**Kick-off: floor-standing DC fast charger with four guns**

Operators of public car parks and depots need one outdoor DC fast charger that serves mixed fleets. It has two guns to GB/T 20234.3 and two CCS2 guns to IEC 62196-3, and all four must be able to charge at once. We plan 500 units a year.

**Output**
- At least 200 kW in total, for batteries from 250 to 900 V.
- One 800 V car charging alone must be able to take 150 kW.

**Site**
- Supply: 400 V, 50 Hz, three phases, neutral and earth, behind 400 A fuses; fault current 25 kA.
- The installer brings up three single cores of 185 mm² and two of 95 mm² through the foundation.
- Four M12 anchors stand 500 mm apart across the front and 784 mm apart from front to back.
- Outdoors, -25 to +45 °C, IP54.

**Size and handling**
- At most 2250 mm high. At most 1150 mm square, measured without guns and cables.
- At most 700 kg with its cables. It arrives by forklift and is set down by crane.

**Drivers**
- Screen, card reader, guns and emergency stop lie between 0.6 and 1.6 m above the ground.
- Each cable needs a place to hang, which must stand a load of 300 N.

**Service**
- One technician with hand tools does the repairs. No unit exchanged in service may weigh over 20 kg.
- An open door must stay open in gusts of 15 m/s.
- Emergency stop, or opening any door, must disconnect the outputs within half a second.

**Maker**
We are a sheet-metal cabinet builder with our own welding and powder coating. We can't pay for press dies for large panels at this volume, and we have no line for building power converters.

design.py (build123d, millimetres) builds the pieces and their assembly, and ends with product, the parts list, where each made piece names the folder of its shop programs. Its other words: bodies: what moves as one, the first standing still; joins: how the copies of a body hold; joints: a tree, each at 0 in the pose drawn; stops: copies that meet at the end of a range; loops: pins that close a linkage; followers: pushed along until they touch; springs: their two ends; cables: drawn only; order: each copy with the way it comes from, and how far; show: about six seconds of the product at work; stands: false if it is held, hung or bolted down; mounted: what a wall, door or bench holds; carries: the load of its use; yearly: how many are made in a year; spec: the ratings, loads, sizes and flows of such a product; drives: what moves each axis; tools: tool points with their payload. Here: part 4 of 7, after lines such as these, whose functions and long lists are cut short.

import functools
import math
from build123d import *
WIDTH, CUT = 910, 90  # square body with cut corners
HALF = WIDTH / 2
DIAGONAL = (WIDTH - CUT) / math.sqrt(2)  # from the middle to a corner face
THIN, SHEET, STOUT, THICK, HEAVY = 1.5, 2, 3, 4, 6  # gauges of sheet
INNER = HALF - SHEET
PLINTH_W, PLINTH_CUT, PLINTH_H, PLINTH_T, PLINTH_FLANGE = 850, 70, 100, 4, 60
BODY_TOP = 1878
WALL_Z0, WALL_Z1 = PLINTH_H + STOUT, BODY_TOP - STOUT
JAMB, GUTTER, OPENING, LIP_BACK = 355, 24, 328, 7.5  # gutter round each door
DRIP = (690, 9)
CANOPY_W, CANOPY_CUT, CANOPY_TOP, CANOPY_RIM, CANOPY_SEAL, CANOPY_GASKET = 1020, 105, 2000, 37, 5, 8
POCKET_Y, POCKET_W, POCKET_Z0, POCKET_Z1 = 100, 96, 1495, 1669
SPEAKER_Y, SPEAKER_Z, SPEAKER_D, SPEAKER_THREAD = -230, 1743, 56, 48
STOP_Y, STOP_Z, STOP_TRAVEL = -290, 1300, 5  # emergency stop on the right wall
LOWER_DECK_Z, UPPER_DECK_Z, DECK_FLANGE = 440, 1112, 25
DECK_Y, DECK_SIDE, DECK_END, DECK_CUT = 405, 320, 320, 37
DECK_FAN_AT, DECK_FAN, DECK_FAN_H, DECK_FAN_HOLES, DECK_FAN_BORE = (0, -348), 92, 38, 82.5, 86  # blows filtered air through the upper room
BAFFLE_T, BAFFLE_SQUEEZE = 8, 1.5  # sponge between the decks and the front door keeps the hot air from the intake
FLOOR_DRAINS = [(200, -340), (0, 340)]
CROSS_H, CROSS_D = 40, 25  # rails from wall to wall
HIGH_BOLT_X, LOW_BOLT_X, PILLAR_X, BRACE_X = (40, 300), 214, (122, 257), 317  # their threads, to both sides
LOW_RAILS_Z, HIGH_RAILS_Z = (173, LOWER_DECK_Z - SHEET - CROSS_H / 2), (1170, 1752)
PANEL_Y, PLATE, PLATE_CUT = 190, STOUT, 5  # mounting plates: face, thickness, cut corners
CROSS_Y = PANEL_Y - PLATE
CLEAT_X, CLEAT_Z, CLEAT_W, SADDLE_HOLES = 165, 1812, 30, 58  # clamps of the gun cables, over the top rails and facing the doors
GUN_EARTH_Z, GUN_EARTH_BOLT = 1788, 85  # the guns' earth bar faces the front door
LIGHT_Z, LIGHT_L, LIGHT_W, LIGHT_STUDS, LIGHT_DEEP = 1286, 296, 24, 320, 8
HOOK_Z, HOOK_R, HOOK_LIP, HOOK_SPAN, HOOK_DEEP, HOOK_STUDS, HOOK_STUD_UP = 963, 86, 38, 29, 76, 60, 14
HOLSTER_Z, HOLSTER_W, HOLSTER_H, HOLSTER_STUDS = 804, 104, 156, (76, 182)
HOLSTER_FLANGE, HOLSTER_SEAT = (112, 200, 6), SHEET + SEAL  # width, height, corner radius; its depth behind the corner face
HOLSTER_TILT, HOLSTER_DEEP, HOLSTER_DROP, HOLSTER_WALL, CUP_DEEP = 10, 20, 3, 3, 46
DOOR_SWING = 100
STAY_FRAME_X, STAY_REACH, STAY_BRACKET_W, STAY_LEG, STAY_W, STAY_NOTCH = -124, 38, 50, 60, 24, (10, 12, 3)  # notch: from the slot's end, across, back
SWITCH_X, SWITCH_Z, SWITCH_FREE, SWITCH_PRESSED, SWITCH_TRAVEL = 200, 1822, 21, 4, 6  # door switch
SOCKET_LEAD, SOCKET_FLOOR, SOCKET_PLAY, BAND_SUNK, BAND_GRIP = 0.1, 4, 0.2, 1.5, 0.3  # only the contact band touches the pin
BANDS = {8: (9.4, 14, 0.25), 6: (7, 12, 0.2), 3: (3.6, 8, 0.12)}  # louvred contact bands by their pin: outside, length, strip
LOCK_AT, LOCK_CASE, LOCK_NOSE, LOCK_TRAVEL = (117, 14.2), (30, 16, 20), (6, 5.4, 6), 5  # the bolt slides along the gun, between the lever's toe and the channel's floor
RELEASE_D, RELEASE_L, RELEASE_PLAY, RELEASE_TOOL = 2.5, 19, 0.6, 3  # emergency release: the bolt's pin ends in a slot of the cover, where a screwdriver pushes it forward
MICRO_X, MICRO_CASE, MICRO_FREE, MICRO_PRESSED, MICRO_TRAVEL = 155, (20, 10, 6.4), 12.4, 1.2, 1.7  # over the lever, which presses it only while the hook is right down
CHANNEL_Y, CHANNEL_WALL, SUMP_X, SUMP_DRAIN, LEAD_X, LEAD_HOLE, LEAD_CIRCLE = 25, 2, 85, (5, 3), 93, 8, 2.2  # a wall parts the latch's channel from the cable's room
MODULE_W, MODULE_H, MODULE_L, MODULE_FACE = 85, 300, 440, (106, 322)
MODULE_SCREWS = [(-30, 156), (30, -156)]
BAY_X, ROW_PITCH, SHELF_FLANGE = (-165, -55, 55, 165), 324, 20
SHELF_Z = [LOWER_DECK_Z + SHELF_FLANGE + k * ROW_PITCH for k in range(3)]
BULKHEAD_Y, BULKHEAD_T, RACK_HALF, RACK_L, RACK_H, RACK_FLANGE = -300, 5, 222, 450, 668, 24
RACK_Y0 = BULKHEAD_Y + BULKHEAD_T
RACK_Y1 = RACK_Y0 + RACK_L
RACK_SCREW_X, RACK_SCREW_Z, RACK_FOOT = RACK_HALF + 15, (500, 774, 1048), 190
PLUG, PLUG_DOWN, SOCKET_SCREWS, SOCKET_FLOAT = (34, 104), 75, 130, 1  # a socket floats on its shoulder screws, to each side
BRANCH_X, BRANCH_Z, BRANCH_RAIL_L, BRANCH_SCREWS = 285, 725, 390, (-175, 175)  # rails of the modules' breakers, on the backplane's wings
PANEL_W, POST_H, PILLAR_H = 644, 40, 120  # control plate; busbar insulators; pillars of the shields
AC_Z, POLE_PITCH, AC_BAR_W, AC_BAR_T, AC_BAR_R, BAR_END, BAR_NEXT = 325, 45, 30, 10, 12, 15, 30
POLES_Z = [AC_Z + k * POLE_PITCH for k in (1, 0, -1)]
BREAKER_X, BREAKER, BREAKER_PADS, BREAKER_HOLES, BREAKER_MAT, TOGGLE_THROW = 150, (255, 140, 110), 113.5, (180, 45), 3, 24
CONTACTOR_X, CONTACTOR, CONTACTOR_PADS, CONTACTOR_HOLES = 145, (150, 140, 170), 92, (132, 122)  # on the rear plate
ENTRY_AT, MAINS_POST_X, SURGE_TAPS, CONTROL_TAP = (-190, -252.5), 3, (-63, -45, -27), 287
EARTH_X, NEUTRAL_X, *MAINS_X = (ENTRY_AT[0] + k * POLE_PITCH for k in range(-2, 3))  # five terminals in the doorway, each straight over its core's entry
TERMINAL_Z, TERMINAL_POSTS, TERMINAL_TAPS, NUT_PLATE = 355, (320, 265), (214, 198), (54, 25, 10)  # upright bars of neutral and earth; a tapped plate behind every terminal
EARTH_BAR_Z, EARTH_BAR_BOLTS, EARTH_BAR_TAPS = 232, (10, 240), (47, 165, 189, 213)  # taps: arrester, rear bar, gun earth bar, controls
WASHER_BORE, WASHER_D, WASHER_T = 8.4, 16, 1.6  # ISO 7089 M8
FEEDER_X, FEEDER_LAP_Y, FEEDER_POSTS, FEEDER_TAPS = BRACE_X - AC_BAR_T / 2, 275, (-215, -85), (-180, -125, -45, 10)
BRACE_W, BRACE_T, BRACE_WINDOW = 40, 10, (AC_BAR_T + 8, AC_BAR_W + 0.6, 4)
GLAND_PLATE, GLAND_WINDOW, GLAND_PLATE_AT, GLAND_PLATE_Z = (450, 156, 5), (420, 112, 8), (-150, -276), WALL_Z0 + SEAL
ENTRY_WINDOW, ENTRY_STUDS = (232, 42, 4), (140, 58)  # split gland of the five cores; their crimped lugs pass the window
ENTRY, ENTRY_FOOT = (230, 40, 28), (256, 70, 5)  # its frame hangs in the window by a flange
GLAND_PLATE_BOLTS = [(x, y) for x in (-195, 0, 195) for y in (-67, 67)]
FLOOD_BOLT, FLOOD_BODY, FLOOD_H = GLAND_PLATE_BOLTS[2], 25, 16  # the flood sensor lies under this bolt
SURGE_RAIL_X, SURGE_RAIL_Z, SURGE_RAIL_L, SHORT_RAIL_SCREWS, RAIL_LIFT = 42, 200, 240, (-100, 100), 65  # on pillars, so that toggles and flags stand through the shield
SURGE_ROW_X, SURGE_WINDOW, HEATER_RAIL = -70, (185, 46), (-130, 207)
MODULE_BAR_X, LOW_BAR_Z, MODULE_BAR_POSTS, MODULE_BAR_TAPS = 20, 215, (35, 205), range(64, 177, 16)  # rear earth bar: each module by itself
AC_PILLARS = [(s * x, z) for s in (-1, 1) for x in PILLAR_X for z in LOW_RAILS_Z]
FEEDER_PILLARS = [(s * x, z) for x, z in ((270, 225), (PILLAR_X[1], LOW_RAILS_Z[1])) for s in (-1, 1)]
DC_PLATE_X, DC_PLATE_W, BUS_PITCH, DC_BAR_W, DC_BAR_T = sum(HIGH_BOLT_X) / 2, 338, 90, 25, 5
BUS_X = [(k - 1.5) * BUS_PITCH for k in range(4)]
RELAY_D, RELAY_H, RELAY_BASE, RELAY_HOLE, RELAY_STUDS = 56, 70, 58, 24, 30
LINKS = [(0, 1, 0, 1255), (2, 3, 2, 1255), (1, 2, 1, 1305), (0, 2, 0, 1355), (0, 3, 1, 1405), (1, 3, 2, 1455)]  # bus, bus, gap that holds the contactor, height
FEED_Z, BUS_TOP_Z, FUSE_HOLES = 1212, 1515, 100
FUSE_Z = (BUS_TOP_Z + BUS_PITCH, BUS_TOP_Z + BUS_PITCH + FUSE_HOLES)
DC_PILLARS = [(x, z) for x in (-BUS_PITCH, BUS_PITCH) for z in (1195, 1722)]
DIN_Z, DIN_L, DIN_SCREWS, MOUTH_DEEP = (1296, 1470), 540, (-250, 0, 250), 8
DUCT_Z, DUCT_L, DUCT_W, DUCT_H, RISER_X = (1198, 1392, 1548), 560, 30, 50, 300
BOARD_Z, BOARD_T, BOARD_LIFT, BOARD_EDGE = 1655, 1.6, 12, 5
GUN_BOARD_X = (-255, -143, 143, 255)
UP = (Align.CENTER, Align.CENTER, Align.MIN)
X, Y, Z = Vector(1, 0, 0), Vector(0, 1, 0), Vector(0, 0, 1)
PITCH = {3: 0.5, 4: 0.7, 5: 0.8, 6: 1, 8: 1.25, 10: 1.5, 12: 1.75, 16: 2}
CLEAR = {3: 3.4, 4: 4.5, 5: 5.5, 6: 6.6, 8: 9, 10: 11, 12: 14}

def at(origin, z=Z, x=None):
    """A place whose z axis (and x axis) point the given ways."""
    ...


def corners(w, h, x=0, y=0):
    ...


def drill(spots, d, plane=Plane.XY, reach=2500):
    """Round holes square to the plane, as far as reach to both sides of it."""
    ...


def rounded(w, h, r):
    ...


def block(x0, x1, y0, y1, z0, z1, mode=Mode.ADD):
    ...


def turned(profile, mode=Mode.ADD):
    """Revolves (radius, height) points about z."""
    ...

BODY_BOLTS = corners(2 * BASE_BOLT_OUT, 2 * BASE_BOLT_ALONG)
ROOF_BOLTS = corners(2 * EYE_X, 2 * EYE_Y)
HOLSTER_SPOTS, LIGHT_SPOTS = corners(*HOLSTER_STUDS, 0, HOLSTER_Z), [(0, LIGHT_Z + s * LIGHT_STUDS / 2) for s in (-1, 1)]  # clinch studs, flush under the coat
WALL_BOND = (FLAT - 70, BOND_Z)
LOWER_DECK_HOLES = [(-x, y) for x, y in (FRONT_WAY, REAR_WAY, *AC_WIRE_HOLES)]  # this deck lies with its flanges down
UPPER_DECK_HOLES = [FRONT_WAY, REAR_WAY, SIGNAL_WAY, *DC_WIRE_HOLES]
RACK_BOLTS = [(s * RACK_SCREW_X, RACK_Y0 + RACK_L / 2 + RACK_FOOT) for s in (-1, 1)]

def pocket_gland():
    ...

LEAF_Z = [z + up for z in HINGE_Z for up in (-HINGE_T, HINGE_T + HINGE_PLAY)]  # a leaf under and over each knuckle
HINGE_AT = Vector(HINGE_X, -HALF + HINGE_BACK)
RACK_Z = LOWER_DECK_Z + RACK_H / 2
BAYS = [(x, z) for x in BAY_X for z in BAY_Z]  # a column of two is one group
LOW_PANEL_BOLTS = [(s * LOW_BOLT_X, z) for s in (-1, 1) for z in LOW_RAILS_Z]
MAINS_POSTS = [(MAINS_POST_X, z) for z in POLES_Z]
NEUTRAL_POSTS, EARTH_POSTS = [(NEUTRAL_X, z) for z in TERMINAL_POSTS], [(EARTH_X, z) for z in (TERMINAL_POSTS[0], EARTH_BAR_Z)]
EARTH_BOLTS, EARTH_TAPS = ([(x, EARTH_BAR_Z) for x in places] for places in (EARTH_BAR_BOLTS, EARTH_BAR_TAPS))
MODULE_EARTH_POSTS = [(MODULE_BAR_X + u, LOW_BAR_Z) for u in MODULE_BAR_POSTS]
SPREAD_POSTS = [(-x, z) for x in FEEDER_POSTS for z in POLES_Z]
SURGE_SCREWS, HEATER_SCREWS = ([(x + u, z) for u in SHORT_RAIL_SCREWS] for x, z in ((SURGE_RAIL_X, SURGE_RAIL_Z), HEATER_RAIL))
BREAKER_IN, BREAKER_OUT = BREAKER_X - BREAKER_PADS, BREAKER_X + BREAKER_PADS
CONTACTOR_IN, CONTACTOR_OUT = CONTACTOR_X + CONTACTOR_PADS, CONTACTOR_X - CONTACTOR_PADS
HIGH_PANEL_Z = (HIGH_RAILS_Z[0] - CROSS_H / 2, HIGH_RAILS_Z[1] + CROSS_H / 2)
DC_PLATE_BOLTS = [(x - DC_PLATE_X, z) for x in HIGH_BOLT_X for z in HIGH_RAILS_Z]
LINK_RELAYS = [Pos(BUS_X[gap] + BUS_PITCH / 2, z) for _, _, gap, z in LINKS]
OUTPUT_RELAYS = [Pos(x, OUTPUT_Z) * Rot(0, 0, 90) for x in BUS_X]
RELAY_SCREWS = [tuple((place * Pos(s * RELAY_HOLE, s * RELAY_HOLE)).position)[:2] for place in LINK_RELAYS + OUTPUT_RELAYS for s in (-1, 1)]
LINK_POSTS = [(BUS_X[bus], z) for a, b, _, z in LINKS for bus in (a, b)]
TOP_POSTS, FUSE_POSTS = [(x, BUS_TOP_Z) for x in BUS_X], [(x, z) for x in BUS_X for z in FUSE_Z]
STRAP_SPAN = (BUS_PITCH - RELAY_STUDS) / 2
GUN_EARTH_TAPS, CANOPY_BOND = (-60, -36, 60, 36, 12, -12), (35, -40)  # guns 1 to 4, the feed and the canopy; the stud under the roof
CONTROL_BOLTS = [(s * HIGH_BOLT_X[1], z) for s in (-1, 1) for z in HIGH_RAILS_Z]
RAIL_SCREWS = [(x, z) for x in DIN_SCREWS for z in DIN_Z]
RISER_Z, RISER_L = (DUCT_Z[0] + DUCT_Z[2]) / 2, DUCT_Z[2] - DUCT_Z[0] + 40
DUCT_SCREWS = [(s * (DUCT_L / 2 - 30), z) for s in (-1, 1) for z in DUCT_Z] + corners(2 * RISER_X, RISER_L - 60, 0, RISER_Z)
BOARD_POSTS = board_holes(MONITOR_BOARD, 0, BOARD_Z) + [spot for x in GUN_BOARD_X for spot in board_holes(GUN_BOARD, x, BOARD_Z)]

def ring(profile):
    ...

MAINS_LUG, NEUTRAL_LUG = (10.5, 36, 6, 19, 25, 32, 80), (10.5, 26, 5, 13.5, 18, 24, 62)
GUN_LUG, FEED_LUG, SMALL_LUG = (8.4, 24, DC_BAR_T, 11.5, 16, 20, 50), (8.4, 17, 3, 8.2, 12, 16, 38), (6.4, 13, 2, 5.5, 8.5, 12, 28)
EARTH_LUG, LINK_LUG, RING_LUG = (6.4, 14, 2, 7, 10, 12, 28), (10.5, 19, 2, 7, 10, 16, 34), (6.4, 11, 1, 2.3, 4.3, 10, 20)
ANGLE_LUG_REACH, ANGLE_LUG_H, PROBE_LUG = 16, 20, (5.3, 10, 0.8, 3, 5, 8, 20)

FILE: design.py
def make_flood_sensor():
    """An ear for the bolt, and two electrodes that hang beside the gland plate."""
    with BuildPart() as sensor:
        extrude(Pos(0, 4) * rounded(18, 24, 4), amount=2)
        extrude(Pos(0, FLOOD_BODY) * rounded(40, 22, 3), amount=FLOOD_H)
        block(-32, -18, FLOOD_BODY - 8, FLOOD_BODY + 8, 10, FLOOD_H)
        with Locations(*[(-27, FLOOD_BODY + y, 3) for y in (-4, 4)]):
            Cylinder(1, 8, align=UP)
        drill([(0, 0)], CLEAR[6])
    return sensor.part


def make_lock_case():
    with BuildPart() as case:
        Box(*LOCK_CASE)
        drill([(0, 0)], 5.1, Plane.YZ.offset(LOCK_CASE[0] / 2), 20)
    return case.part


def make_lock_bolt():
    with BuildPart() as bolt:
        with Locations((LOCK_CASE[0] / 2 + LOCK_NOSE[0] / 2, 0, 0)):
            Box(*LOCK_NOSE)
            Cylinder(RELEASE_D / 2, RELEASE_L, align=UP)
        with Locations(at((LOCK_CASE[0] / 2, 0, 0), -X)):
            Cylinder(2.5, 19.5, align=UP)
    return bolt.part


def make_microswitch_case():
    with BuildPart() as case:
        Box(*MICRO_CASE, align=(Align.CENTER, Align.MIN, Align.CENTER))
        drill([(0, 0)], 3.1, Plane.XZ.offset(-MICRO_CASE[1]), 5.5)
    return case.part


def make_microswitch_button():
    with BuildPart() as button:
        with Locations(at((0, MICRO_FREE, 0), -Y)):
            Cylinder(1.5, 6.2, align=UP)
    return button.part


def make_lead_grommet():
    """Each lead has a tight hole of its own; the gun's halves squeeze the rubber round them."""
    r, low, high = LEAD_HOLE / 2 + 0.6, 0.4 - CHANNEL_WALL, -0.4
    with BuildPart() as grommet:
        turned([(0, low - 1.8), (r + 1.2, low - 1.8), (r + 1.2, low), (r, low), (r, high), (r + 1.2, high), (r + 1.2, high + 1.8), (0, high + 1.8)])
        with PolarLocations(LEAD_CIRCLE, 6):
            Cylinder(0.55, 4 * CHANNEL_WALL, mode=Mode.SUBTRACT)
    return grommet.part


def contact_band(pin):
    """Its waist is narrower than the pin."""
    (outside, length, strip), waist = BANDS[pin], (pin - BAND_GRIP) / 2
    wall = [(outside / 2, 0), (outside / 2, 1.5), (waist + strip, length / 2), (outside / 2, length - 1.5), (outside / 2, length)]
    return ring(wall + [(r - strip, z) for r, z in wall[::-1]])  # drawn without the slits between its louvres


# ======================================================================== Where every copy goes, in the order of assembly

PLACES, BODIES, JOINS, ORDER = {}, {"cabinet": []}, [], []
JOINTS, STOPS, LOOPS, FOLLOWERS, SPRINGS, DRIVES = [], [], [], [], [], []
FLIP = Rot(180, 0, 0)
TURNED_OVER = Pos(0, 0, STOUT) * Rot(0, 180, 0)  # a shield, left for right
FRONT, REAR = Rot(0, 0, 0), Rot(0, 0, 180)
QUARTERS = [Rot(0, 0, 90 * k) for k in range(4)]
LEFT_WALL, RIGHT_WALL = at((-HALF, 0, 0), -X, -Y), at((HALF, 0, 0), X, Y)
CORNER_FACES = [Rot(0, 0, turn) * at((0, -DIAGONAL, 0), -Y) for turn in (-45, -135, 45, 135)]  # guns 1 and 2 are GB/T, 3 and 4 CCS2
CORNER_POSTS = ["Hinge post-1", "Latch post-1", "Latch post-2", "Hinge post-2"]
FRONT_PANEL = at((0, -PANEL_Y, 0), -Y)
REAR_PANEL = REAR * FRONT_PANEL
CLEAT_FACES = [frame * Pos(0, 0, -PLATE - CROSS_D) for frame in (FRONT_PANEL, REAR_PANEL)]
DOOR_OUT, DOOR_IN = at((0, -HALF, 0), -Y), at((0, -HALF, 0), Y, -X)


def point(place, x=0, y=0, z=0):
    return [round(v, 4) for v in (place * Pos(x, y, z)).position]


def way(place, direction=Z):
    return [round(v, 6) + 0.0 for v in (place * Pos(direction)).position - place.position]


def on(frame, spots, z=0, turn=FRONT):
    return [frame * Pos(x, y, z) * turn for x, y in spots]


def place_of(copy):
    piece, _, number = copy.rpartition("-")
    return PLACES[piece][int(number) - 1]


def put(piece, places, body=None):
    """Adds copies of a piece, and gives their names."""
    known = PLACES.setdefault(piece, [])
    names = [f"{piece}-{len(known) + k + 1}" for k in range(len(places))]
    known += places
    if body:
        BODIES.setdefault(body, []).extend(names)
    return names


def step(steps, names, *moves):
    """moves lead from the place outward."""
    steps.append({"put": names, "path": [[round(v, 4) + 0.0 for v in move] for move in moves]} if steps else {"put": names})


def out_of(place, travel=60, side=Z):
    return Vector(way(place, side)) * travel


def doorway(place):
    """Out through the nearer door."""
    return Y * math.copysign(HALF, place.position.Y)


def inward(place, distance):
    return X * math.copysign(distance, -place.position.X)


def join(names, others, how):
    JOINS.extend([a, b, how] for a in names for b in others)


def fit(steps, piece, places, travel=60, side=Z, body=None, then=None, **joins):
    """Adds copies that each come from the given side of their own frame; then gives the rest of a place's way out; weld=[..], press=[..] and so on name what they are joined to."""
    names, batches = put(piece, places, body), {}
    for name, place in zip(names, places):
        moves = [out_of(place, travel, side), *(then(place) if then else [])]
        batches.setdefault(tuple(tuple(round(v, 4) for v in move) for move in moves), []).append(name)
    for moves, batch in batches.items():
        step(steps, batch, *moves)
    for how, others in joins.items():
        join(names, others, how)
    return names


def fit_unit(steps, pieces, places, travel=60, body=None):
    """Bought units of several parts."""
    names = [put(piece, places, body) for piece in pieces]
    for unit, place in zip(zip(*names), places):
        step(steps, list(unit), out_of(place, travel))
    return names


def bring(name, steps, *moves, into=ORDER):
    """Puts in what was built aside."""
    into.append({"group": name, "steps": steps})
    step(into, ["@" + name], *moves)


def build_plinth():
    """MIG welded."""
    edge = Pos(0, -PLINTH_W / 2)
    rails = []
    for k, turn in enumerate(QUARTERS):
        rails += put("Plinth side" if k % 2 else "Plinth front", [turn * edge])
    step(ORDER, rails)
    for k, turn in enumerate(QUARTERS):
        face = turn * Rot(0, 0, 45) * at((0, (PLINTH_CUT - PLINTH_W) / math.sqrt(2), PLINTH_H / 2), -Y)
        fit(ORDER, "Plinth corner", [face], weld=[rails[k], rails[(k + 1) % 4]])
    for x, y in BODY_BOLTS:
        fit(ORDER, "Weld nut M12", [at((x, y, PLINTH_H - PLINTH_T), -Z)], 15, then=lambda place: [inward(place, 60), Z * 100], weld=[rails[1 if x > 0 else 3]])
    return rails


def build_side(steps, piece, frame, posts, floor):
    """Two corner posts, and the wall with its cable pockets between them."""
    pair, aside = [], []
    for post, place, face in posts:
        pair += fit(steps, post, [place], weld=floor)
        fit(steps, "Holster stud", on(face, HOLSTER_SPOTS, 0, FLIP), 20, -Z, press=pair[-1:])
        fit(steps, "Light stud", on(face, LIGHT_SPOTS, 0, FLIP), 20, -Z, press=pair[-1:])
    wall = fit(aside, piece, [frame], weld=floor + pair)
    for s in (-1, 1):
        pocket = frame * at((s * POCKET_Y, POCKET_Z0, -SHEET), Y)
        back = fit(aside, "Pocket back", [pocket], side=Y, weld=wall)
        fit(aside, "Pocket cheek", [pocket * at((x, 0, 0), X) for x in (POCKET_W / 2, -POCKET_W / 2 - SHEET)], 150, X, weld=wall + back)
    fit(aside, "Earth stud", on(frame, [WALL_BOND], -SHEET, FLIP), 20, weld=wall)
    bring(piece.lower(), aside, out_of(frame, 200), into=steps)
    return pair

def build_body():
    """Built up from the left side. Seams outside are MIG welded and ground flush; inside, laps are stitch welded."""
    steps, walls = [], ["Left wall-1", "Right wall-1"]
    hinged, latched = Pos(-HALF, -HALF, WALL_Z0), Pos(HALF, -HALF, WALL_Z0)
    lower, upper = Pos(0, 0, LOWER_DECK_Z) * Rot(0, 180, 0), Pos(0, 0, UPPER_DECK_Z)
    floor = fit(steps, "Floor", [Pos(0, 0, PLINTH_H)])
    left = build_side(steps, "Left wall", LEFT_WALL, [("Hinge post", hinged, CORNER_FACES[0]), ("Latch post", REAR * latched, CORNER_FACES[1])], floor)
    inner = put("Cross rail", [at((0, s * CROSS_Y, z), Y * s) for z in LOW_RAILS_Z + HIGH_RAILS_Z for s in (-1, 1)])
    decks, bulkhead = put("Lower deck", [lower]) + put("Upper deck", [upper]), put("Bulkhead", [at((0, BULKHEAD_Y, 0), -Y)])
    for names in (decks, bulkhead, inner):
        step(steps, names, X * (WIDTH + 50))
        join(names, walls, "weld")
    join(bulkhead, decks, "weld")
    join(decks[:1], inner[2:4], "weld")  # these rails carry the modules' weight
    fit(steps, "Clinch nut M6", on(lower, RACK_BOLTS, SHEET), 60, press=decks[:1])
    for face, rail in zip(CLEAT_FACES, inner[-2:]):
        fit(steps, "Cleat rail", [face], 150, Y, weld=[rail])
    right = build_side(steps, "Right wall", RIGHT_WALL, [("Latch post", latched, CORNER_FACES[2]), ("Hinge post", REAR * hinged, CORNER_FACES[3])], floor)
    tops = []
    for turn, posts in ((FRONT, [left[0], right[0]]), (REAR, [right[1], left[1]])):
        fit(steps, "Sill", [turn * Pos(0, -HALF, WALL_Z0)], side=-Y, weld=floor + posts)
        header = fit(steps, "Sill", [turn * Pos(0, -HALF, WALL_Z1) * Rot(0, 180, 0)], side=-Y, weld=posts)
        fit(steps, "Drip strip", [turn * DOOR_OUT * Pos(0, WALL_Z1 - DRIP[1] / 2)], weld=header)
        fit(steps, "Hinge leaf", [turn * Pos(HINGE_AT + Z * z) for z in LEAF_Z], side=-Y, weld=posts[:1])
        bracket = fit(steps, "Stay bracket", [turn * Pos(STAY_FRAME_X, GUTTER - INNER, WALL_Z1 - STAY_LEG) * Rot(0, 180, 0)], side=Y, weld=header)
        fit(steps, "Switch bracket", [turn * Pos(SWITCH_X, GUTTER - INNER, SWITCH_Z)], side=Y, weld=header)
        tops += header + bracket
    aside = []
    ceiling = fit(aside, "Ceiling", [Pos(0, 0, WALL_Z1)], weld=walls + left + right + tops)
    for x, y in ROOF_BOLTS:
        pad = fit(aside, "Lifting pad", [at((x, y, WALL_Z1), Z, X * x)], side=-Z, weld=ceiling + [walls[x > 0]])
        fit(aside, "Roof post", [Pos(x, y, BODY_TOP)], weld=ceiling + pad)
    bring("ceiling", aside, Z * 100, into=steps)
    bring("body", steps, Z * 100)
    fit(ORDER, "Bolt M12x25", on(FRONT, BODY_BOLTS, WALL_Z0), 100, then=lambda place: [inward(place, 100), doorway(place)])
    fit(ORDER, "Grommet", on(lower, LOWER_DECK_HOLES) + on(upper, UPPER_DECK_HOLES), 40, then=lambda place: [inward(place, 120), doorway(place)])
    fit(ORDER, "Drain valve", on(FRONT, FLOOR_DRAINS, WALL_Z0), 80, then=lambda place: [doorway(place)])


GUN_GLANDS = [frame * at((s * POCKET_Y, POCKET_Z0, -SHEET), Y) * pocket_gland().location for frame, s in ((LEFT_WALL, 1), (LEFT_WALL, -1), (RIGHT_WALL, -1), (RIGHT_WALL, 1))]


def from_corner(place):
    """Past the gutter, and out through the door."""
    rise = Z * (30 if place.position.Z > UPPER_DECK_Z else 0)  # over the deck's flange
    return [doorway(place).normalized() * -13 + rise, inward(place, 250), doorway(place)]


def from_above(place):
    return [Z * (CANOPY_TOP - place.position.Z)]


def build_fittings():
    plate, steps = Pos(*GLAND_PLATE_AT, GLAND_PLATE_Z), []
    carrier = fit(steps, "Gland plate", [plate])
    studs = corners(*ENTRY_STUDS, *ENTRY_AT)
    fit(steps, "Entry stud", on(FRONT, studs, GLAND_PLATE_Z), 20, -Z, press=carrier)
    fit(steps, "Gland plate gasket", [plate * FLIP], glue=carrier)
    fit(steps, "Split gland", [Pos(*ENTRY_AT, GLAND_PLATE_Z + STOUT)])
    fit(steps, "Nut M5", on(FRONT, studs, GLAND_PLATE_Z + STOUT + ENTRY_FOOT[2]))
    bring("gland plate", steps, Z * 100, X * 100, Y * -400)
    fit(ORDER, "Flood sensor", on(plate, [FLOOD_BOLT], STOUT, QUARTERS[1]), 100, then=lambda place: [doorway(place)])
    fit(ORDER, "Bolt M5x12", [plate * Pos(*spot, STOUT + 2 * (spot == FLOOD_BOLT)) for spot in GLAND_PLATE_BOLTS], 100, then=lambda place: [X * 40, doorway(place)])
    fit(ORDER, "Gland M50", GUN_GLANDS, 200)  # caps outside, in the pockets: a lead is changed with the gland in place
    fit(ORDER, "Gland nut M50", [place * Pos(0, 0, -SHEET) * FLIP for place in GUN_GLANDS], 120, then=from_above)
    for k, (face, post) in enumerate(zip(CORNER_FACES, CORNER_POSTS)):
        steps, hook = [], face * Pos(0, HOOK_Z)
        studs = [(s * HOOK_STUDS / 2, HOOK_STUD_UP) for s in (-1, 1)]
        back = fit(steps, "Hook cheek", [hook])  # TIG welded
        saddle = fit(steps, "Hook saddle", [hook * Pos(0, 0, STOUT)], weld=back)
        fit(steps, "Hook cheek", [hook * Pos(0, 0, HOOK_DEEP - STOUT)], weld=saddle)
        fit(steps, "Hook stud", on(hook, studs, 0, FLIP), weld=back)
        bring(f"hook {k + 1}", steps, out_of(face))
        join(back, [post], "glue")  # bedded in neutral silicone, which seals the studs' holes
        fit(ORDER, "Nut M6", on(hook, studs, -SHEET, FLIP), 20, then=from_corner)
        seat = face * Pos(0, HOLSTER_Z)
        fit(ORDER, "Holster gasket", [seat * Pos(0, 0, -SHEET) * FLIP], 13.2, then=from_corner, glue=[post])
        step(ORDER, put("GBT holster" if k < 2 else "CCS holster", [seat]), out_of(seat, -11.8) - doorway(seat).normalized(), *from_corner(seat))
        fit(ORDER, "Nut M5", on(seat, corners(*HOLSTER_STUDS), -HOLSTER_SEAT - HOLSTER_WALL, FLIP), 10, then=from_corner)
        light, behind = face * Pos(0, LIGHT_Z), -SHEET - LIGHT_DEEP - BOARD_T
        fit(ORDER, "Light diffuser", [light], 20, -Z, then=from_corner, glue=[post])  # bedded in neutral silicone
        fit(ORDER, "Light board", [light * Pos(0, 0, behind)], 20, -Z, then=from_corner)
        fit(ORDER, "Nut M4", on(light, [(0, s * LIGHT_STUDS / 2) for s in (-1, 1)], behind, FLIP), 20, then=from_corner)
    speaker, stop = LEFT_WALL * Pos(-SPEAKER_Y, SPEAKER_Z), RIGHT_WALL * Pos(STOP_Y, STOP_Z)
    fit(ORDER, "Loudspeaker", [speaker])
    fit(ORDER, "Loudspeaker nut", [speaker], 200, -Z, then=from_above)
    button = put("Stop body", [stop]) + put("Stop head", [stop], "stop button")
    step(ORDER, button, out_of(stop))
    fit(ORDER, "Stop nut", [stop], 200, -Z, then=from_above)
    fit(ORDER, "Stop contacts", [stop], 200, -Z, then=from_above)
    JOINTS.append({"name": "emergency stop", "type": "slide", "on": "cabinet", "moves": "stop button", "at": point(stop), "axis": [-1, 0, 0], "range": [0, STOP_TRAVEL], "holds_by": button})


BACKPLANE = at((0, RACK_Y1, 0), Y, -X)


def build_rack():
    """The guides are spot welded to the shelves, and the shelves to the sides."""
    steps, middle = [], RACK_Y0 + RACK_L / 2
    sides = fit(steps, "Rack side", [at((s * RACK_HALF, middle, RACK_Z), X * s) for s in (-1, 1)])
    for k, z in enumerate(SHELF_Z):
        aside = []
        shelf = fit(aside, "Rack shelf", [at((0, middle, z), -Z)])
        guides = [at((x, middle, z), -Z, Y) for x in BAY_X if k < 2] + [at((x, middle, z - SHEET), Z, Y) for x in BAY_X if k > 0]
        fit(aside, "Module guide", guides, side=-Z, weld=shelf)
        bring(f"shelf {k + 1}", aside, Y * 500, into=steps)
        join(shelf, sides, "weld")
    screws = [(s * RACK_SCREW_X, z) for s in (-1, 1) for z in RACK_SCREW_Z]
    fit(steps, "Backplane", [BACKPLANE])
    fit(steps, "Exhaust probe", on(BACKPLANE, screws[-1:], HEAVY))
    fit(steps, "Screw M5x12", on(BACKPLANE, screws[:-1], HEAVY) + on(BACKPLANE, screws[-1:], HEAVY + PROBE_LUG[2]))
    sockets = on(BACKPLANE, [(-x, z - PLUG_DOWN) for x, z in BAYS], HEAVY)
    fit(steps, "Module socket", sockets)
    fit(steps, "Socket screw", [place * Pos(0, s * SOCKET_SCREWS / 2) for place in sockets for s in (-1, 1)])
    for rail in fit(steps, "Branch rail", on(BACKPLANE, [(s * BRANCH_X, BRANCH_Z) for s in (1, -1)], HEAVY, QUARTERS[1])):
        fit(steps, "Screw M5x8", on(place_of(rail), [(x, 0) for x in BRANCH_SCREWS], 1))
        fill_rail(steps, rail, [(-182, ["Module breaker", "End stop"] * 3 + ["Module breaker"])])  # air passes between them: each holds over 60 A at 60 C, for a load of 46 to 51
    bring("rack", steps, Y * 800)
    fit(ORDER, "Screw M5x12", on(at((0, BULKHEAD_Y, 0), -Y), screws))
    fit(ORDER, "Bolt M6x12", on(FRONT, RACK_BOLTS, LOWER_DECK_Z + STOUT), then=lambda place: [-inward(place, 40), Y * WIDTH])


# Devices for the rail: width, height, depth, height of the nose, depth of the shoulders, terminals at each end, toggle
DEVICES = {"End stop": (8, 44, 30, 30, 20, 1), "Rail terminal": (6.2, 47.7, 42, 33.4, 31.5, 1), "Earth terminal": (26, 46, 36, 30, 28, 5), "Distribution terminal": (26, 46, 36, 30, 28, 5),
           "Auxiliary breaker": (35.6, 85, 68, 45, 44, 2, True), "Surge breaker": (53.4, 85, 68, 45, 44, 3, True), "Surge arrester": (72, 90, 66, 45, 44, 5), "Heater": (50, 80, 60, 60, 50, 3),
           "Safety relay": (67.5, 100, 115, 80, 95, 12), "Interface relay": (15.8, 80, 66, 30, 40, 2), "Supply 24 V": (63, 125, 113, 110, 100, 5), "Supply 12 V": (40, 125, 113, 110, 100, 3),
           "DC meter": (72, 90, 66, 45, 44, 4), "Insulation monitor": (36, 90, 66, 45, 44, 2), "Router": (45, 100, 80, 80, 70, 3), "Module breaker": (81, 85, 68, 45, 44, 3, True),
           "Control breaker": (53.4, 85, 68, 45, 44, 3, True)}


def fill_rail(steps, rail, rows):
    """Slides rows of devices on from the right; each row starts at its x and stands between two end stops."""
    for x, devices in rows:
        for piece in ["End stop", *devices, "End stop"]:
            fit(steps, piece, [place_of(rail) * Pos(x + DEVICES[piece][0] / 2, 0, 2)], DIN_L + 100, X, clamp=[rail] if piece == "End stop" else [])
            x += DEVICES[piece][0]


def fit_posts(steps, frame, spots):
    fit(steps, "Insulator", on(frame, spots))
    fit(steps, "Bolt M8x16", on(frame, spots, -PLATE, FLIP))


def under_deck(place):
    return [Z * -15.5, doorway(place)]


def fit_small_lugs(places, piece="Lug 16", bolt="Earth bolt M6x16", size=SMALL_LUG, steps=ORDER):
    names = fit(steps, piece, places, 20)
    fit(steps, bolt, [place * Pos(0, 0, size[2]) for place in places], 25)
    return names


def fit_nut_plate(steps, end):
    """end: the back of a bar at its terminal hole, x toward the second hole."""
    fit(steps, "Nut plate", [end * FLIP])
    fit(steps, "Bar bolt M10x25", [end * Pos(BAR_NEXT, 0, AC_BAR_T)])


LUGS = {}


def build_incomer():
    """The front plate: incoming terminals, main breaker, arrester, and the breaker of the auxiliaries."""
    steps, top, breaker = [], POST_H + AC_BAR_T, FRONT_PANEL * Pos(BREAKER_X, AC_Z, BREAKER_MAT)
    fit(steps, "AC plate", [FRONT_PANEL])
    fit(steps, "Breaker mat", [FRONT_PANEL * Pos(BREAKER_X, AC_Z)])
    unit = put("Breaker case", [breaker]) + put("Breaker toggle", [breaker], "breaker toggle")
    step(steps, unit + put("Breaker pads", [breaker]), out_of(breaker))
    JOINTS.append({"name": "main breaker", "type": "slide", "on": "cabinet", "moves": "breaker toggle", "at": point(breaker, 0, 0, BREAKER[2]), "axis": [-1, 0, 0],
                   "range": [0, TOGGLE_THROW], "holds_by": unit})
    fit(steps, "Screw M5x120", on(breaker, corners(*BREAKER_HOLES), BREAKER[2]), 150)
    fit(steps, "Main earth bar", [FRONT_PANEL * Pos(0, EARTH_BAR_Z)], 150)
    fit(steps, "Bolt M8x16", on(FRONT_PANEL, EARTH_BOLTS, -PLATE, FLIP))
    taps = on(FRONT_PANEL, EARTH_TAPS, AC_BAR_T)
    LUGS["arrester earth"], = fit_small_lugs(taps[:1], steps=steps)
    LUGS["earth"] = fit_small_lugs(taps[1:3], "Lug 25", steps=steps) + fit_small_lugs(taps[3:], "Ring lug", size=RING_LUG, steps=steps)
    fit(steps, "Earth spacer", on(FRONT_PANEL, EARTH_POSTS[:1]))
    fit(steps, "Short earth spacer", on(FRONT_PANEL, EARTH_POSTS[1:], AC_BAR_T))
    for name, x in (("earth", EARTH_X), ("neutral", NEUTRAL_X)):
        aside, end = [], FRONT_PANEL * Pos(x, TERMINAL_Z, POST_H) * QUARTERS[1]
        fit(aside, "Terminal bar", [end])
        fit_nut_plate(aside, end)
        if name == "neutral":
            fit(aside, "Stud insulator", on(FRONT_PANEL, NEUTRAL_POSTS, POST_H, FLIP))
            taps = on(FRONT_PANEL, [(x, z) for z in TERMINAL_TAPS], POST_H, FLIP * QUARTERS[1])
            LUGS[name] = fit_small_lugs(taps[:1], bolt="Bar bolt M6x12", steps=aside) + fit_small_lugs(taps[1:], "Ring lug", "Bar bolt M6x12", RING_LUG, aside)
        bring(f"{name} terminal", aside, out_of(end, 150), into=steps)
    fit(steps, "Washer M8", on(FRONT_PANEL, EARTH_POSTS, -PLATE, FLIP))  # the bolts' tips stay under the face on which the lug lies
    fit(steps, "Bar bolt M8x55", on(FRONT_PANEL, EARTH_POSTS, -PLATE - WASHER_T, FLIP), 80)
    fit(steps, "Bolt M8x16", on(FRONT_PANEL, NEUTRAL_POSTS, -PLATE, FLIP))
    fit_posts(steps, FRONT_PANEL, MAINS_POSTS)
    for piece, x, z in zip(("Long mains bar", "Middle mains bar", "Short mains bar"), MAINS_X, POLES_Z):
        aside = []
        fit(aside, piece, [FRONT_PANEL * Pos(BREAKER_IN, z, POST_H)])
        fit_nut_plate(aside, FRONT_PANEL * Pos(x, z, POST_H))
        bring(piece.lower(), aside, out_of(FRONT_PANEL, 150), into=steps)
    fit(steps, "Bar bolt M10x25", on(FRONT_PANEL, [(BREAKER_IN, z) for z in POLES_Z], top), 100)
    fit(steps, "Bar bolt M8x25", on(FRONT_PANEL, MAINS_POSTS, top))
    LUGS["surge"] = fit_small_lugs(on(FRONT_PANEL, zip(SURGE_TAPS, POLES_Z), top, QUARTERS[1]), "Angle lug", "Bar bolt M6x16", steps=steps)
    fit(steps, "Rail pillar", on(FRONT_PANEL, SURGE_SCREWS), 150)
    rail = fit(steps, "Short rail", [FRONT_PANEL * Pos(SURGE_RAIL_X, SURGE_RAIL_Z, RAIL_LIFT)], 100)[0]
    fit(steps, "Screw M5x8", on(FRONT_PANEL, SURGE_SCREWS, RAIL_LIFT + 1), 100)
    fill_rail(steps, rail, [(SURGE_ROW_X - SURGE_RAIL_X - DEVICES["End stop"][0], ["Surge breaker", "Surge arrester", "Control breaker"])])
    bring("AC plate", steps, Y * -195, *under_deck(FRONT_PANEL))
    fit(ORDER, "Bolt M6x12", on(FRONT_PANEL, LOW_PANEL_BOLTS), 80, then=under_deck)


def build_feeder():
    """The rear plate: contactor, spreader bars, the modules' earth bar on copper spacers that bond the plate, and the heater."""
    steps, top, contactor = [], POST_H + AC_BAR_T, REAR_PANEL * Pos(-CONTACTOR_X, AC_Z)
    fit(steps, "Feeder plate", [REAR_PANEL])
    rail = fit(steps, "Short rail", [REAR_PANEL * Pos(*HEATER_RAIL)])[0]
    fit(steps, "Screw M5x8", on(REAR_PANEL, HEATER_SCREWS, 1))
    fill_rail(steps, rail, [(53, ["Heater"])])
    fit_unit(steps, ["AC contactor", "AC contactor tabs"], [contactor])
    fit(steps, "Screw M5x16", on(contactor, corners(*CONTACTOR_HOLES), 10))
    fit_posts(steps, REAR_PANEL, SPREAD_POSTS)
    fit(steps, "Earth spacer", on(REAR_PANEL, MODULE_EARTH_POSTS))
    fit(steps, "Module earth bar", [REAR_PANEL * Pos(MODULE_BAR_X, LOW_BAR_Z, POST_H)])
    fit(steps, "Bar bolt M8x65", on(REAR_PANEL, MODULE_EARTH_POSTS, top), 80)
    fit(steps, "Nut M8", on(REAR_PANEL, MODULE_EARTH_POSTS, -PLATE, FLIP))
    fit(steps, "Link bar", [Pos(FEEDER_X, PANEL_Y + POST_H, z) for z in POLES_Z], 150, Y)
    fit(steps, "Spreader bar", on(REAR_PANEL, [(-CONTACTOR_OUT, z) for z in POLES_Z], POST_H), 150)
    fit(steps, "Bar bolt M10x25", on(REAR_PANEL, [(-x, z) for x in (CONTACTOR_IN, CONTACTOR_OUT) for z in POLES_Z], top), 150)
    fit(steps, "Bar bolt M8x25", on(REAR_PANEL, SPREAD_POSTS, top))
    bring("feeder plate", steps, Y * 20, *under_deck(REAR_PANEL))
    fit(ORDER, "Bolt M6x12", on(REAR_PANEL, LOW_PANEL_BOLTS), then=under_deck)


def build_ac():
    top, braces = POST_H + AC_BAR_T, [Pos(BRACE_X, 0) * frame * Pos(0, 0, -PLATE) for frame in (FRONT_PANEL, REAR_PANEL)]
    for piece, places in (("Feeder brace", braces), ("Bolt M6x16", [brace * Pos(0, z, BRACE_T) for brace in braces for z in LOW_RAILS_Z])):
        fit(ORDER, piece, places, 20, then=lambda place: [inward(place, BRACE_W), *under_deck(place)])
    build_incomer()
    build_feeder()
    fit(ORDER, "Feeder bar", [Pos(FEEDER_X, -PANEL_Y - POST_H, z) for z in POLES_Z], 800, -Y)
    fit(ORDER, "Bar bolt M10x25", on(FRONT_PANEL, [(BREAKER_OUT, z) for z in POLES_Z], top), 100)
    LUGS["auxiliary"] = fit_small_lugs(on(FRONT_PANEL, [(CONTROL_TAP, z) for z in POLES_Z], top, QUARTERS[3]), "Angle lug", "Bar bolt M6x16")
    fit(ORDER, "Bar bolt M10x35", [at((FEEDER_X - AC_BAR_T, FEEDER_LAP_Y, z), -X) for z in POLES_Z], 40, then=lambda place: [doorway(place)])
    fit(ORDER, "Nut M10", [at((FEEDER_X + AC_BAR_T, FEEDER_LAP_Y, z), X) for z in POLES_Z], 30, then=lambda place: [Y * 40, inward(place, 100), doorway(place)])
    earth_link = REAR_PANEL * Pos(MODULE_BAR_X, LOW_BAR_Z, top)
    LUGS["earth link"], = fit_small_lugs([earth_link], "Link lug", "Bar bolt M10x25", LINK_LUG)
    fit(ORDER, "Nut M10", [earth_link * Pos(0, 0, -AC_BAR_T) * FLIP], 19, then=lambda place: [Z * (LOW_RAILS_Z[0] - LOW_BAR_Z), X * -60, doorway(place)])
    LUGS["module earth"] = fit_small_lugs(on(REAR_PANEL, [(MODULE_BAR_X + x, LOW_BAR_Z) for x in MODULE_BAR_TAPS], top))
    feeds = [(-x, z) for x in FEEDER_TAPS for z in POLES_Z]
    LUGS["module mains"] = [fit(ORDER, "Angle lug", on(REAR_PANEL, feeds, top + 2 * k, turn)) for k, turn in enumerate((FRONT, REAR))]
    fit(ORDER, "Bar bolt M6x16", on(REAR_PANEL, feeds, top + 4))
    LUGS["mains"] = []
    for piece, size, bolt, spots in (("Lug 185", MAINS_LUG, "Bar bolt M10x35", [*zip(MAINS_X, POLES_Z)]), ("Lug 95", NEUTRAL_LUG, "Bar bolt M10x35", [(NEUTRAL_X, TERMINAL_Z)]),
                                     ("Lug 95", NEUTRAL_LUG, "Earth bolt M10x30", [(EARTH_X, TERMINAL_Z)])):
        LUGS["mains"] += fit(ORDER, piece, on(FRONT_PANEL, spots, top), HALF)
        fit(ORDER, bolt, on(FRONT_PANEL, spots, top + size[2]), HALF)
    for pieces, frame, spots in (({"Terminal shield": (40, 125), "Breaker shield": (40, -55)}, FRONT_PANEL, AC_PILLARS), ({"Feeder shield": (60, 0)}, REAR_PANEL, FEEDER_PILLARS)):
        fit(ORDER, "Shield pillar", on(frame, spots), 85, then=under_deck)
        for piece, (lift, shift) in pieces.items():
            down, out = under_deck(frame)
            step(ORDER, put(piece, [frame * Pos(0, 0, PILLAR_H)]), out_of(frame, lift), down + X * shift, out)
    for face, shift in ((FRONT, 125), (TURNED_OVER, -125)):
        step(ORDER, put("Shield skirt", [FRONT_PANEL * Pos(0, 0, PILLAR_H + STOUT) * face]), Y * -5, Z * 13, Y * -25, Z * 27, X * shift, doorway(FRONT_PANEL))
    fit(ORDER, "Bolt M5x12", on(FRONT_PANEL, AC_PILLARS[1::2], PILLAR_H + STOUT) + on(REAR_PANEL, FEEDER_PILLARS, PILLAR_H + STOUT), 30, then=under_deck)
    fit(ORDER, "Screw M5x16", on(FRONT_PANEL, AC_PILLARS[::2], PILLAR_H + 2 * STOUT), 30, then=under_deck)


DC_POLES = {"plus": REAR_PANEL * Pos(DC_PLATE_X, 0), "minus": REAR_PANEL * Pos(-DC_PLATE_X, 0)}


def build_dc(pole, frame):
    """Four group buses, a link contactor for each of their six pairs, and an output contactor with fuse (plus) or shunt (minus) for each gun."""
    steps, upright, relays = [], Rot(0, 0, 90), [frame * place for place in LINK_RELAYS + OUTPUT_RELAYS]
    top = RELAY_H + DC_BAR_T
    fit(steps, "DC plate", [frame])
    fit_unit(steps, ["DC contactor", "DC contactor poles"], relays, 100)
    fit(steps, "Screw M5x12", on(frame, RELAY_SCREWS, 6), 100)
    fit(steps, "Stud insulator", on(frame, LINK_POSTS + TOP_POSTS), 100)
    fit(steps, "Tall insulator", on(frame, FUSE_POSTS), 100)
    for k, end in enumerate(on(frame, [(x, FEED_Z) for x in BUS_X], POST_H), 1):
        aside, faces = [], [end * Pos(0, 0, DC_BAR_T), end * Rot(0, 180, 0)]  # a module's lead is bolted to each face of the bus on the bench
        fit(aside, "Group bus", [end * upright])
        LUGS.setdefault("feed " + pole, []).append(fit(aside, "Lug 35", faces))
        for piece, face in zip(("Bar bolt M8x25", "Nut M8"), faces):
            fit(aside, piece, [face * Pos(0, 0, FEED_LUG[2])])
        bring(f"{pole} bus {k}", aside, out_of(frame, 100), into=steps)
    fit(steps, "Bus spacer", on(frame, LINK_POSTS + TOP_POSTS, POST_H + DC_BAR_T))
    straps = {"Short strap": on(frame, TOP_POSTS + [(x, FUSE_Z[0] - STRAP_SPAN) for x in BUS_X], RELAY_H, upright), "Long strap": []}
    for a, b, gap, z in LINKS:
        straps["Short strap" if a == gap else "Long strap"].append(frame * Pos(BUS_X[a], z, RELAY_H))
        straps["Short strap" if b == gap + 1 else "Long strap"].append(frame * Pos(BUS_X[b], z, RELAY_H) * REAR)
    for piece, places in straps.items():
        fit(steps, piece, places)
    fit(steps, "Bar bolt M8x20", [place * Pos(s * RELAY_STUDS / 2, 0, top) for place in relays for s in (-1, 1)])
    fit(steps, "Bar bolt M8x50", on(frame, LINK_POSTS + TOP_POSTS, top), 80)
    LUGS["gun " + pole] = fit(steps, "Lug 70", on(frame, [(x, FUSE_Z[1]) for x in BUS_X], RELAY_H, REAR))
    for lug_copy in LUGS["gun " + pole]:
        fit(steps, "Sleeve 70", [place_of(lug_copy)], side=-Y, press=[lug_copy])
    guards = on(frame, [(x, sum(FUSE_Z) / 2) for x in BUS_X], top)
    if pole == "plus":
        fit_unit(steps, ["DC fuse", "DC fuse tags"], guards)
    else:
        fit(steps, "Shunt", guards)
    fit(steps, "Bar bolt M8x20", on(frame, FUSE_POSTS, top + STOUT))
    bring(f"DC {pole} plate", steps, Y * 120, inward(frame, 20), doorway(frame))
    fit(ORDER, "Bolt M6x12", on(frame, DC_PLATE_BOLTS), 15, then=lambda place: [X * math.copysign(40, frame.position.X - place.position.X), doorway(place)])
    fit(ORDER, "Shield pillar", on(frame, DC_PILLARS), 20)


SADDLES = [CLEAT_FACES[door] * Pos(s * CLEAT_X, CLEAT_Z) for door, s in ((0, -1), (1, 1), (0, 1), (1, -1))]


def build_gun_leads():
    bar = CLEAT_FACES[0] * Pos(0, GUN_EARTH_Z)
    fit(ORDER, "Gun earth bar", [bar], HALF)  # on bare lands of the rail, so that it earths the welded body
    fit(ORDER, "Bolt M6x16", on(bar, [(s * GUN_EARTH_BOLT, 0) for s in (-1, 1)], AC_BAR_T), HALF)
    *taps, canopy = on(bar, [(x, 0) for x in GUN_EARTH_TAPS], AC_BAR_T, REAR)
    LUGS["gun earth"], LUGS["canopy"] = fit_small_lugs(taps, "Lug 25"), fit_small_lugs([canopy])
    fit(ORDER, "Cable saddle", SADDLES, 200, then=lambda place: [Z * -100, doorway(place)])
    fit(ORDER, "Bolt M6x12", [place * Pos(0, s * SADDLE_HOLES / 2, SHEET) for place in SADDLES for s in (-1, 1)], 200, then=lambda place: [Z * -100, doorway(place)])
    for frame, face in zip(DC_POLES.values(), (FRONT, TURNED_OVER)):
        step(ORDER, put("DC shield", [frame * Pos(0, 0, PILLAR_H) * face]), Y * 20, Z * 20, inward(frame, 85), doorway(frame))
        fit(ORDER, "Bolt M5x12", on(frame, DC_PILLARS, PILLAR_H + STOUT), 30)


def build_controls():
    steps = []
    plate = fit(steps, "Control plate", [FRONT_PANEL])
    fit(steps, "Board standoff", on(FRONT_PANEL, BOARD_POSTS, -PLATE), 20, -Z, press=plate)
    rails = fit(steps, "Long rail", on(FRONT_PANEL, [(0, z) for z in DIN_Z]))
    fit(steps, "Screw M5x8", on(FRONT_PANEL, RAIL_SCREWS, 1))
    fill_rail(steps, rails[0], [(-260, ["Auxiliary breaker"] * 3 + ["End stop", "Supply 24 V", "End stop", "Supply 12 V", "Supply 12 V", "Safety relay"]
                                 + ["Interface relay"] * 2 + ["Rail terminal"] * 4 + ["Earth terminal"] + ["Distribution terminal"] * 3)])
    fill_rail(steps, rails[1], [(-260, ["DC meter"] * 4 + ["Insulation monitor"] * 4 + ["Router"])])
    for name, places in (("Duct", on(FRONT_PANEL, [(0, z) for z in DUCT_Z])), ("Riser duct", on(FRONT_PANEL, [(s * RISER_X, RISER_Z) for s in (-1, 1)], 0, Rot(0, 0, 90)))):
        fit(steps, name, places, 140)
    fit(steps, "Screw M5x8", on(FRONT_PANEL, DUCT_SCREWS, 2), 140)
    for name in ("Duct", "Riser duct"):
        for k, place in enumerate(PLACES[name]):
            fit(steps, name + " lid", [place * Pos(0, 0, DUCT_H)], 100, snap=[f"{name}-{k + 1}"])
    lift = BOARD_LIFT - PLATE
    fit(steps, "Monitor board", [FRONT_PANEL * Pos(0, BOARD_Z, lift)])
    fit(steps, "Gun board", on(FRONT_PANEL, [(x, BOARD_Z) for x in GUN_BOARD_X], lift))
    fit(steps, "Screw M3x6", on(FRONT_PANEL, BOARD_POSTS, lift + BOARD_T))
    bring("control plate", steps, doorway(FRONT_PANEL))
    fit(ORDER, "Bolt M6x12", on(FRONT_PANEL, CONTROL_BOLTS))


def build_modules():
    for k, (x, z) in enumerate(BAYS, 1):
        bay, body = at((x, BULKHEAD_Y, z), -Y), f"module {k}"
        parts = [put("Module " + part, [bay], body)[0] for part in ("case", "face", "fans", "boards", "plug")]
        step(ORDER, parts, Y * -650)
        after = {"front handle": 90, "front door": DOOR_SWING}
        for end, place in zip(("upper", "lower"), on(bay, MODULE_SCREWS, SHEET)):
            name = f"{body} {end} screw"
            fit(ORDER, "Module screw", [place], 30, body=name)
            JOINTS.append({"name": name, "type": "screw", "on": "cabinet", "moves": name, "at": point(place), "axis": [0, -1, 0], "pitch": PITCH[5], "range": [0, 3600], "comes_out": True})
            after[name] = 3600
        JOINTS.append({"name": body, "type": "slide", "on": "cabinet", "moves": body, "at": point(bay), "axis": [0, -1, 0], "range": [0, MODULE_L + 20], "comes_out": True, "after": after})
        STOPS.append({"joint": body, "at": 0, "between": [parts[1], "Bulkhead-1"]})


def off_wall(place):
    return [doorway(place).normalized() * 60, inward(place, 200), doorway(place)]


def behind_door(place, aside=8, forward=1.7):
    """Up between the door and the decks, and out through the ceiling. Where the baffles shut that way: by the deck fan's opening, or round the shields to the back."""
    (x, y, z), out = place.position, doorway(place).normalized()
    if y < 0 and z < LOWER_DECK_Z:
        return [Y * 60, X * 101, Y * 700, X * -150, Y * HALF]
    if y < 0 and z < UPPER_DECK_Z:
        return [Y * 60, X * (DECK_FAN_AT[0] - 10 - x), Z * 200, X * 80, Z * (CANOPY_TOP - z)]
    return [inward(place, 1) * aside + Z * math.copysign(20, aside), out * forward, Z * (HIGH_PANEL_Z[1] - z), out * -40, inward(place, 30 - aside), Z * 200]


def build_baffles():
    for deck_copy, flange, ear in (("Lower deck-1", LOWER_DECK_Z - 2 * SHEET - BAFFLE_T, LOWER_DECK_Z), ("Upper deck-1", UPPER_DECK_Z + 2 * SHEET, UPPER_DECK_Z - BAFFLE_T)):
        places = [Pos(-HALF, -HALF, ear), Pos(HALF, -HALF, ear + BAFFLE_T) * Rot(0, 180, 0)]
        for name, place in zip(put("Corner baffle", places), places):
            step(ORDER, [name], Y * (GUTTER + 1), inward(place, 200), doorway(place))
            join([name], [deck_copy], "glue")
        fit(ORDER, "Deck baffle", [Pos(0, -DECK_Y, flange)], 100, -Y, glue=[deck_copy])

def build_deck_fan():
    """Its inlet lies on the deck, and it blows up through its struts."""
    place = Pos(*DECK_FAN_AT, UPPER_DECK_Z + SHEET)
    outlet = place * Pos(0, 0, DECK_FAN_H) * FLIP
    fan = put("Deck fan frame", [outlet]) + put("Deck fan rotor", [outlet], "deck fan")
    step(ORDER, fan, Z * 40, Y * -6, X * 140, Z * 400, X * -80, *from_above(place))
    fit(ORDER, "Screw M4x45", on(place, corners(DECK_FAN_HOLES, DECK_FAN_HOLES), DECK_FAN_H), then=lambda place: [Y * (DECK_FAN_AT[1] - place.position.Y), *from_above(place)])
    JOINTS.append({"name": "deck fan", "type": "hinge", "on": "cabinet", "moves": "deck fan", "at": point(place, 0, 0, DECK_FAN_H / 2), "axis": way(outlet)})
    DRIVES.append({"joint": "deck fan", "by": fan, "rated": 0.012, "peak": 0.02, "speed": 39000, "brake": False})
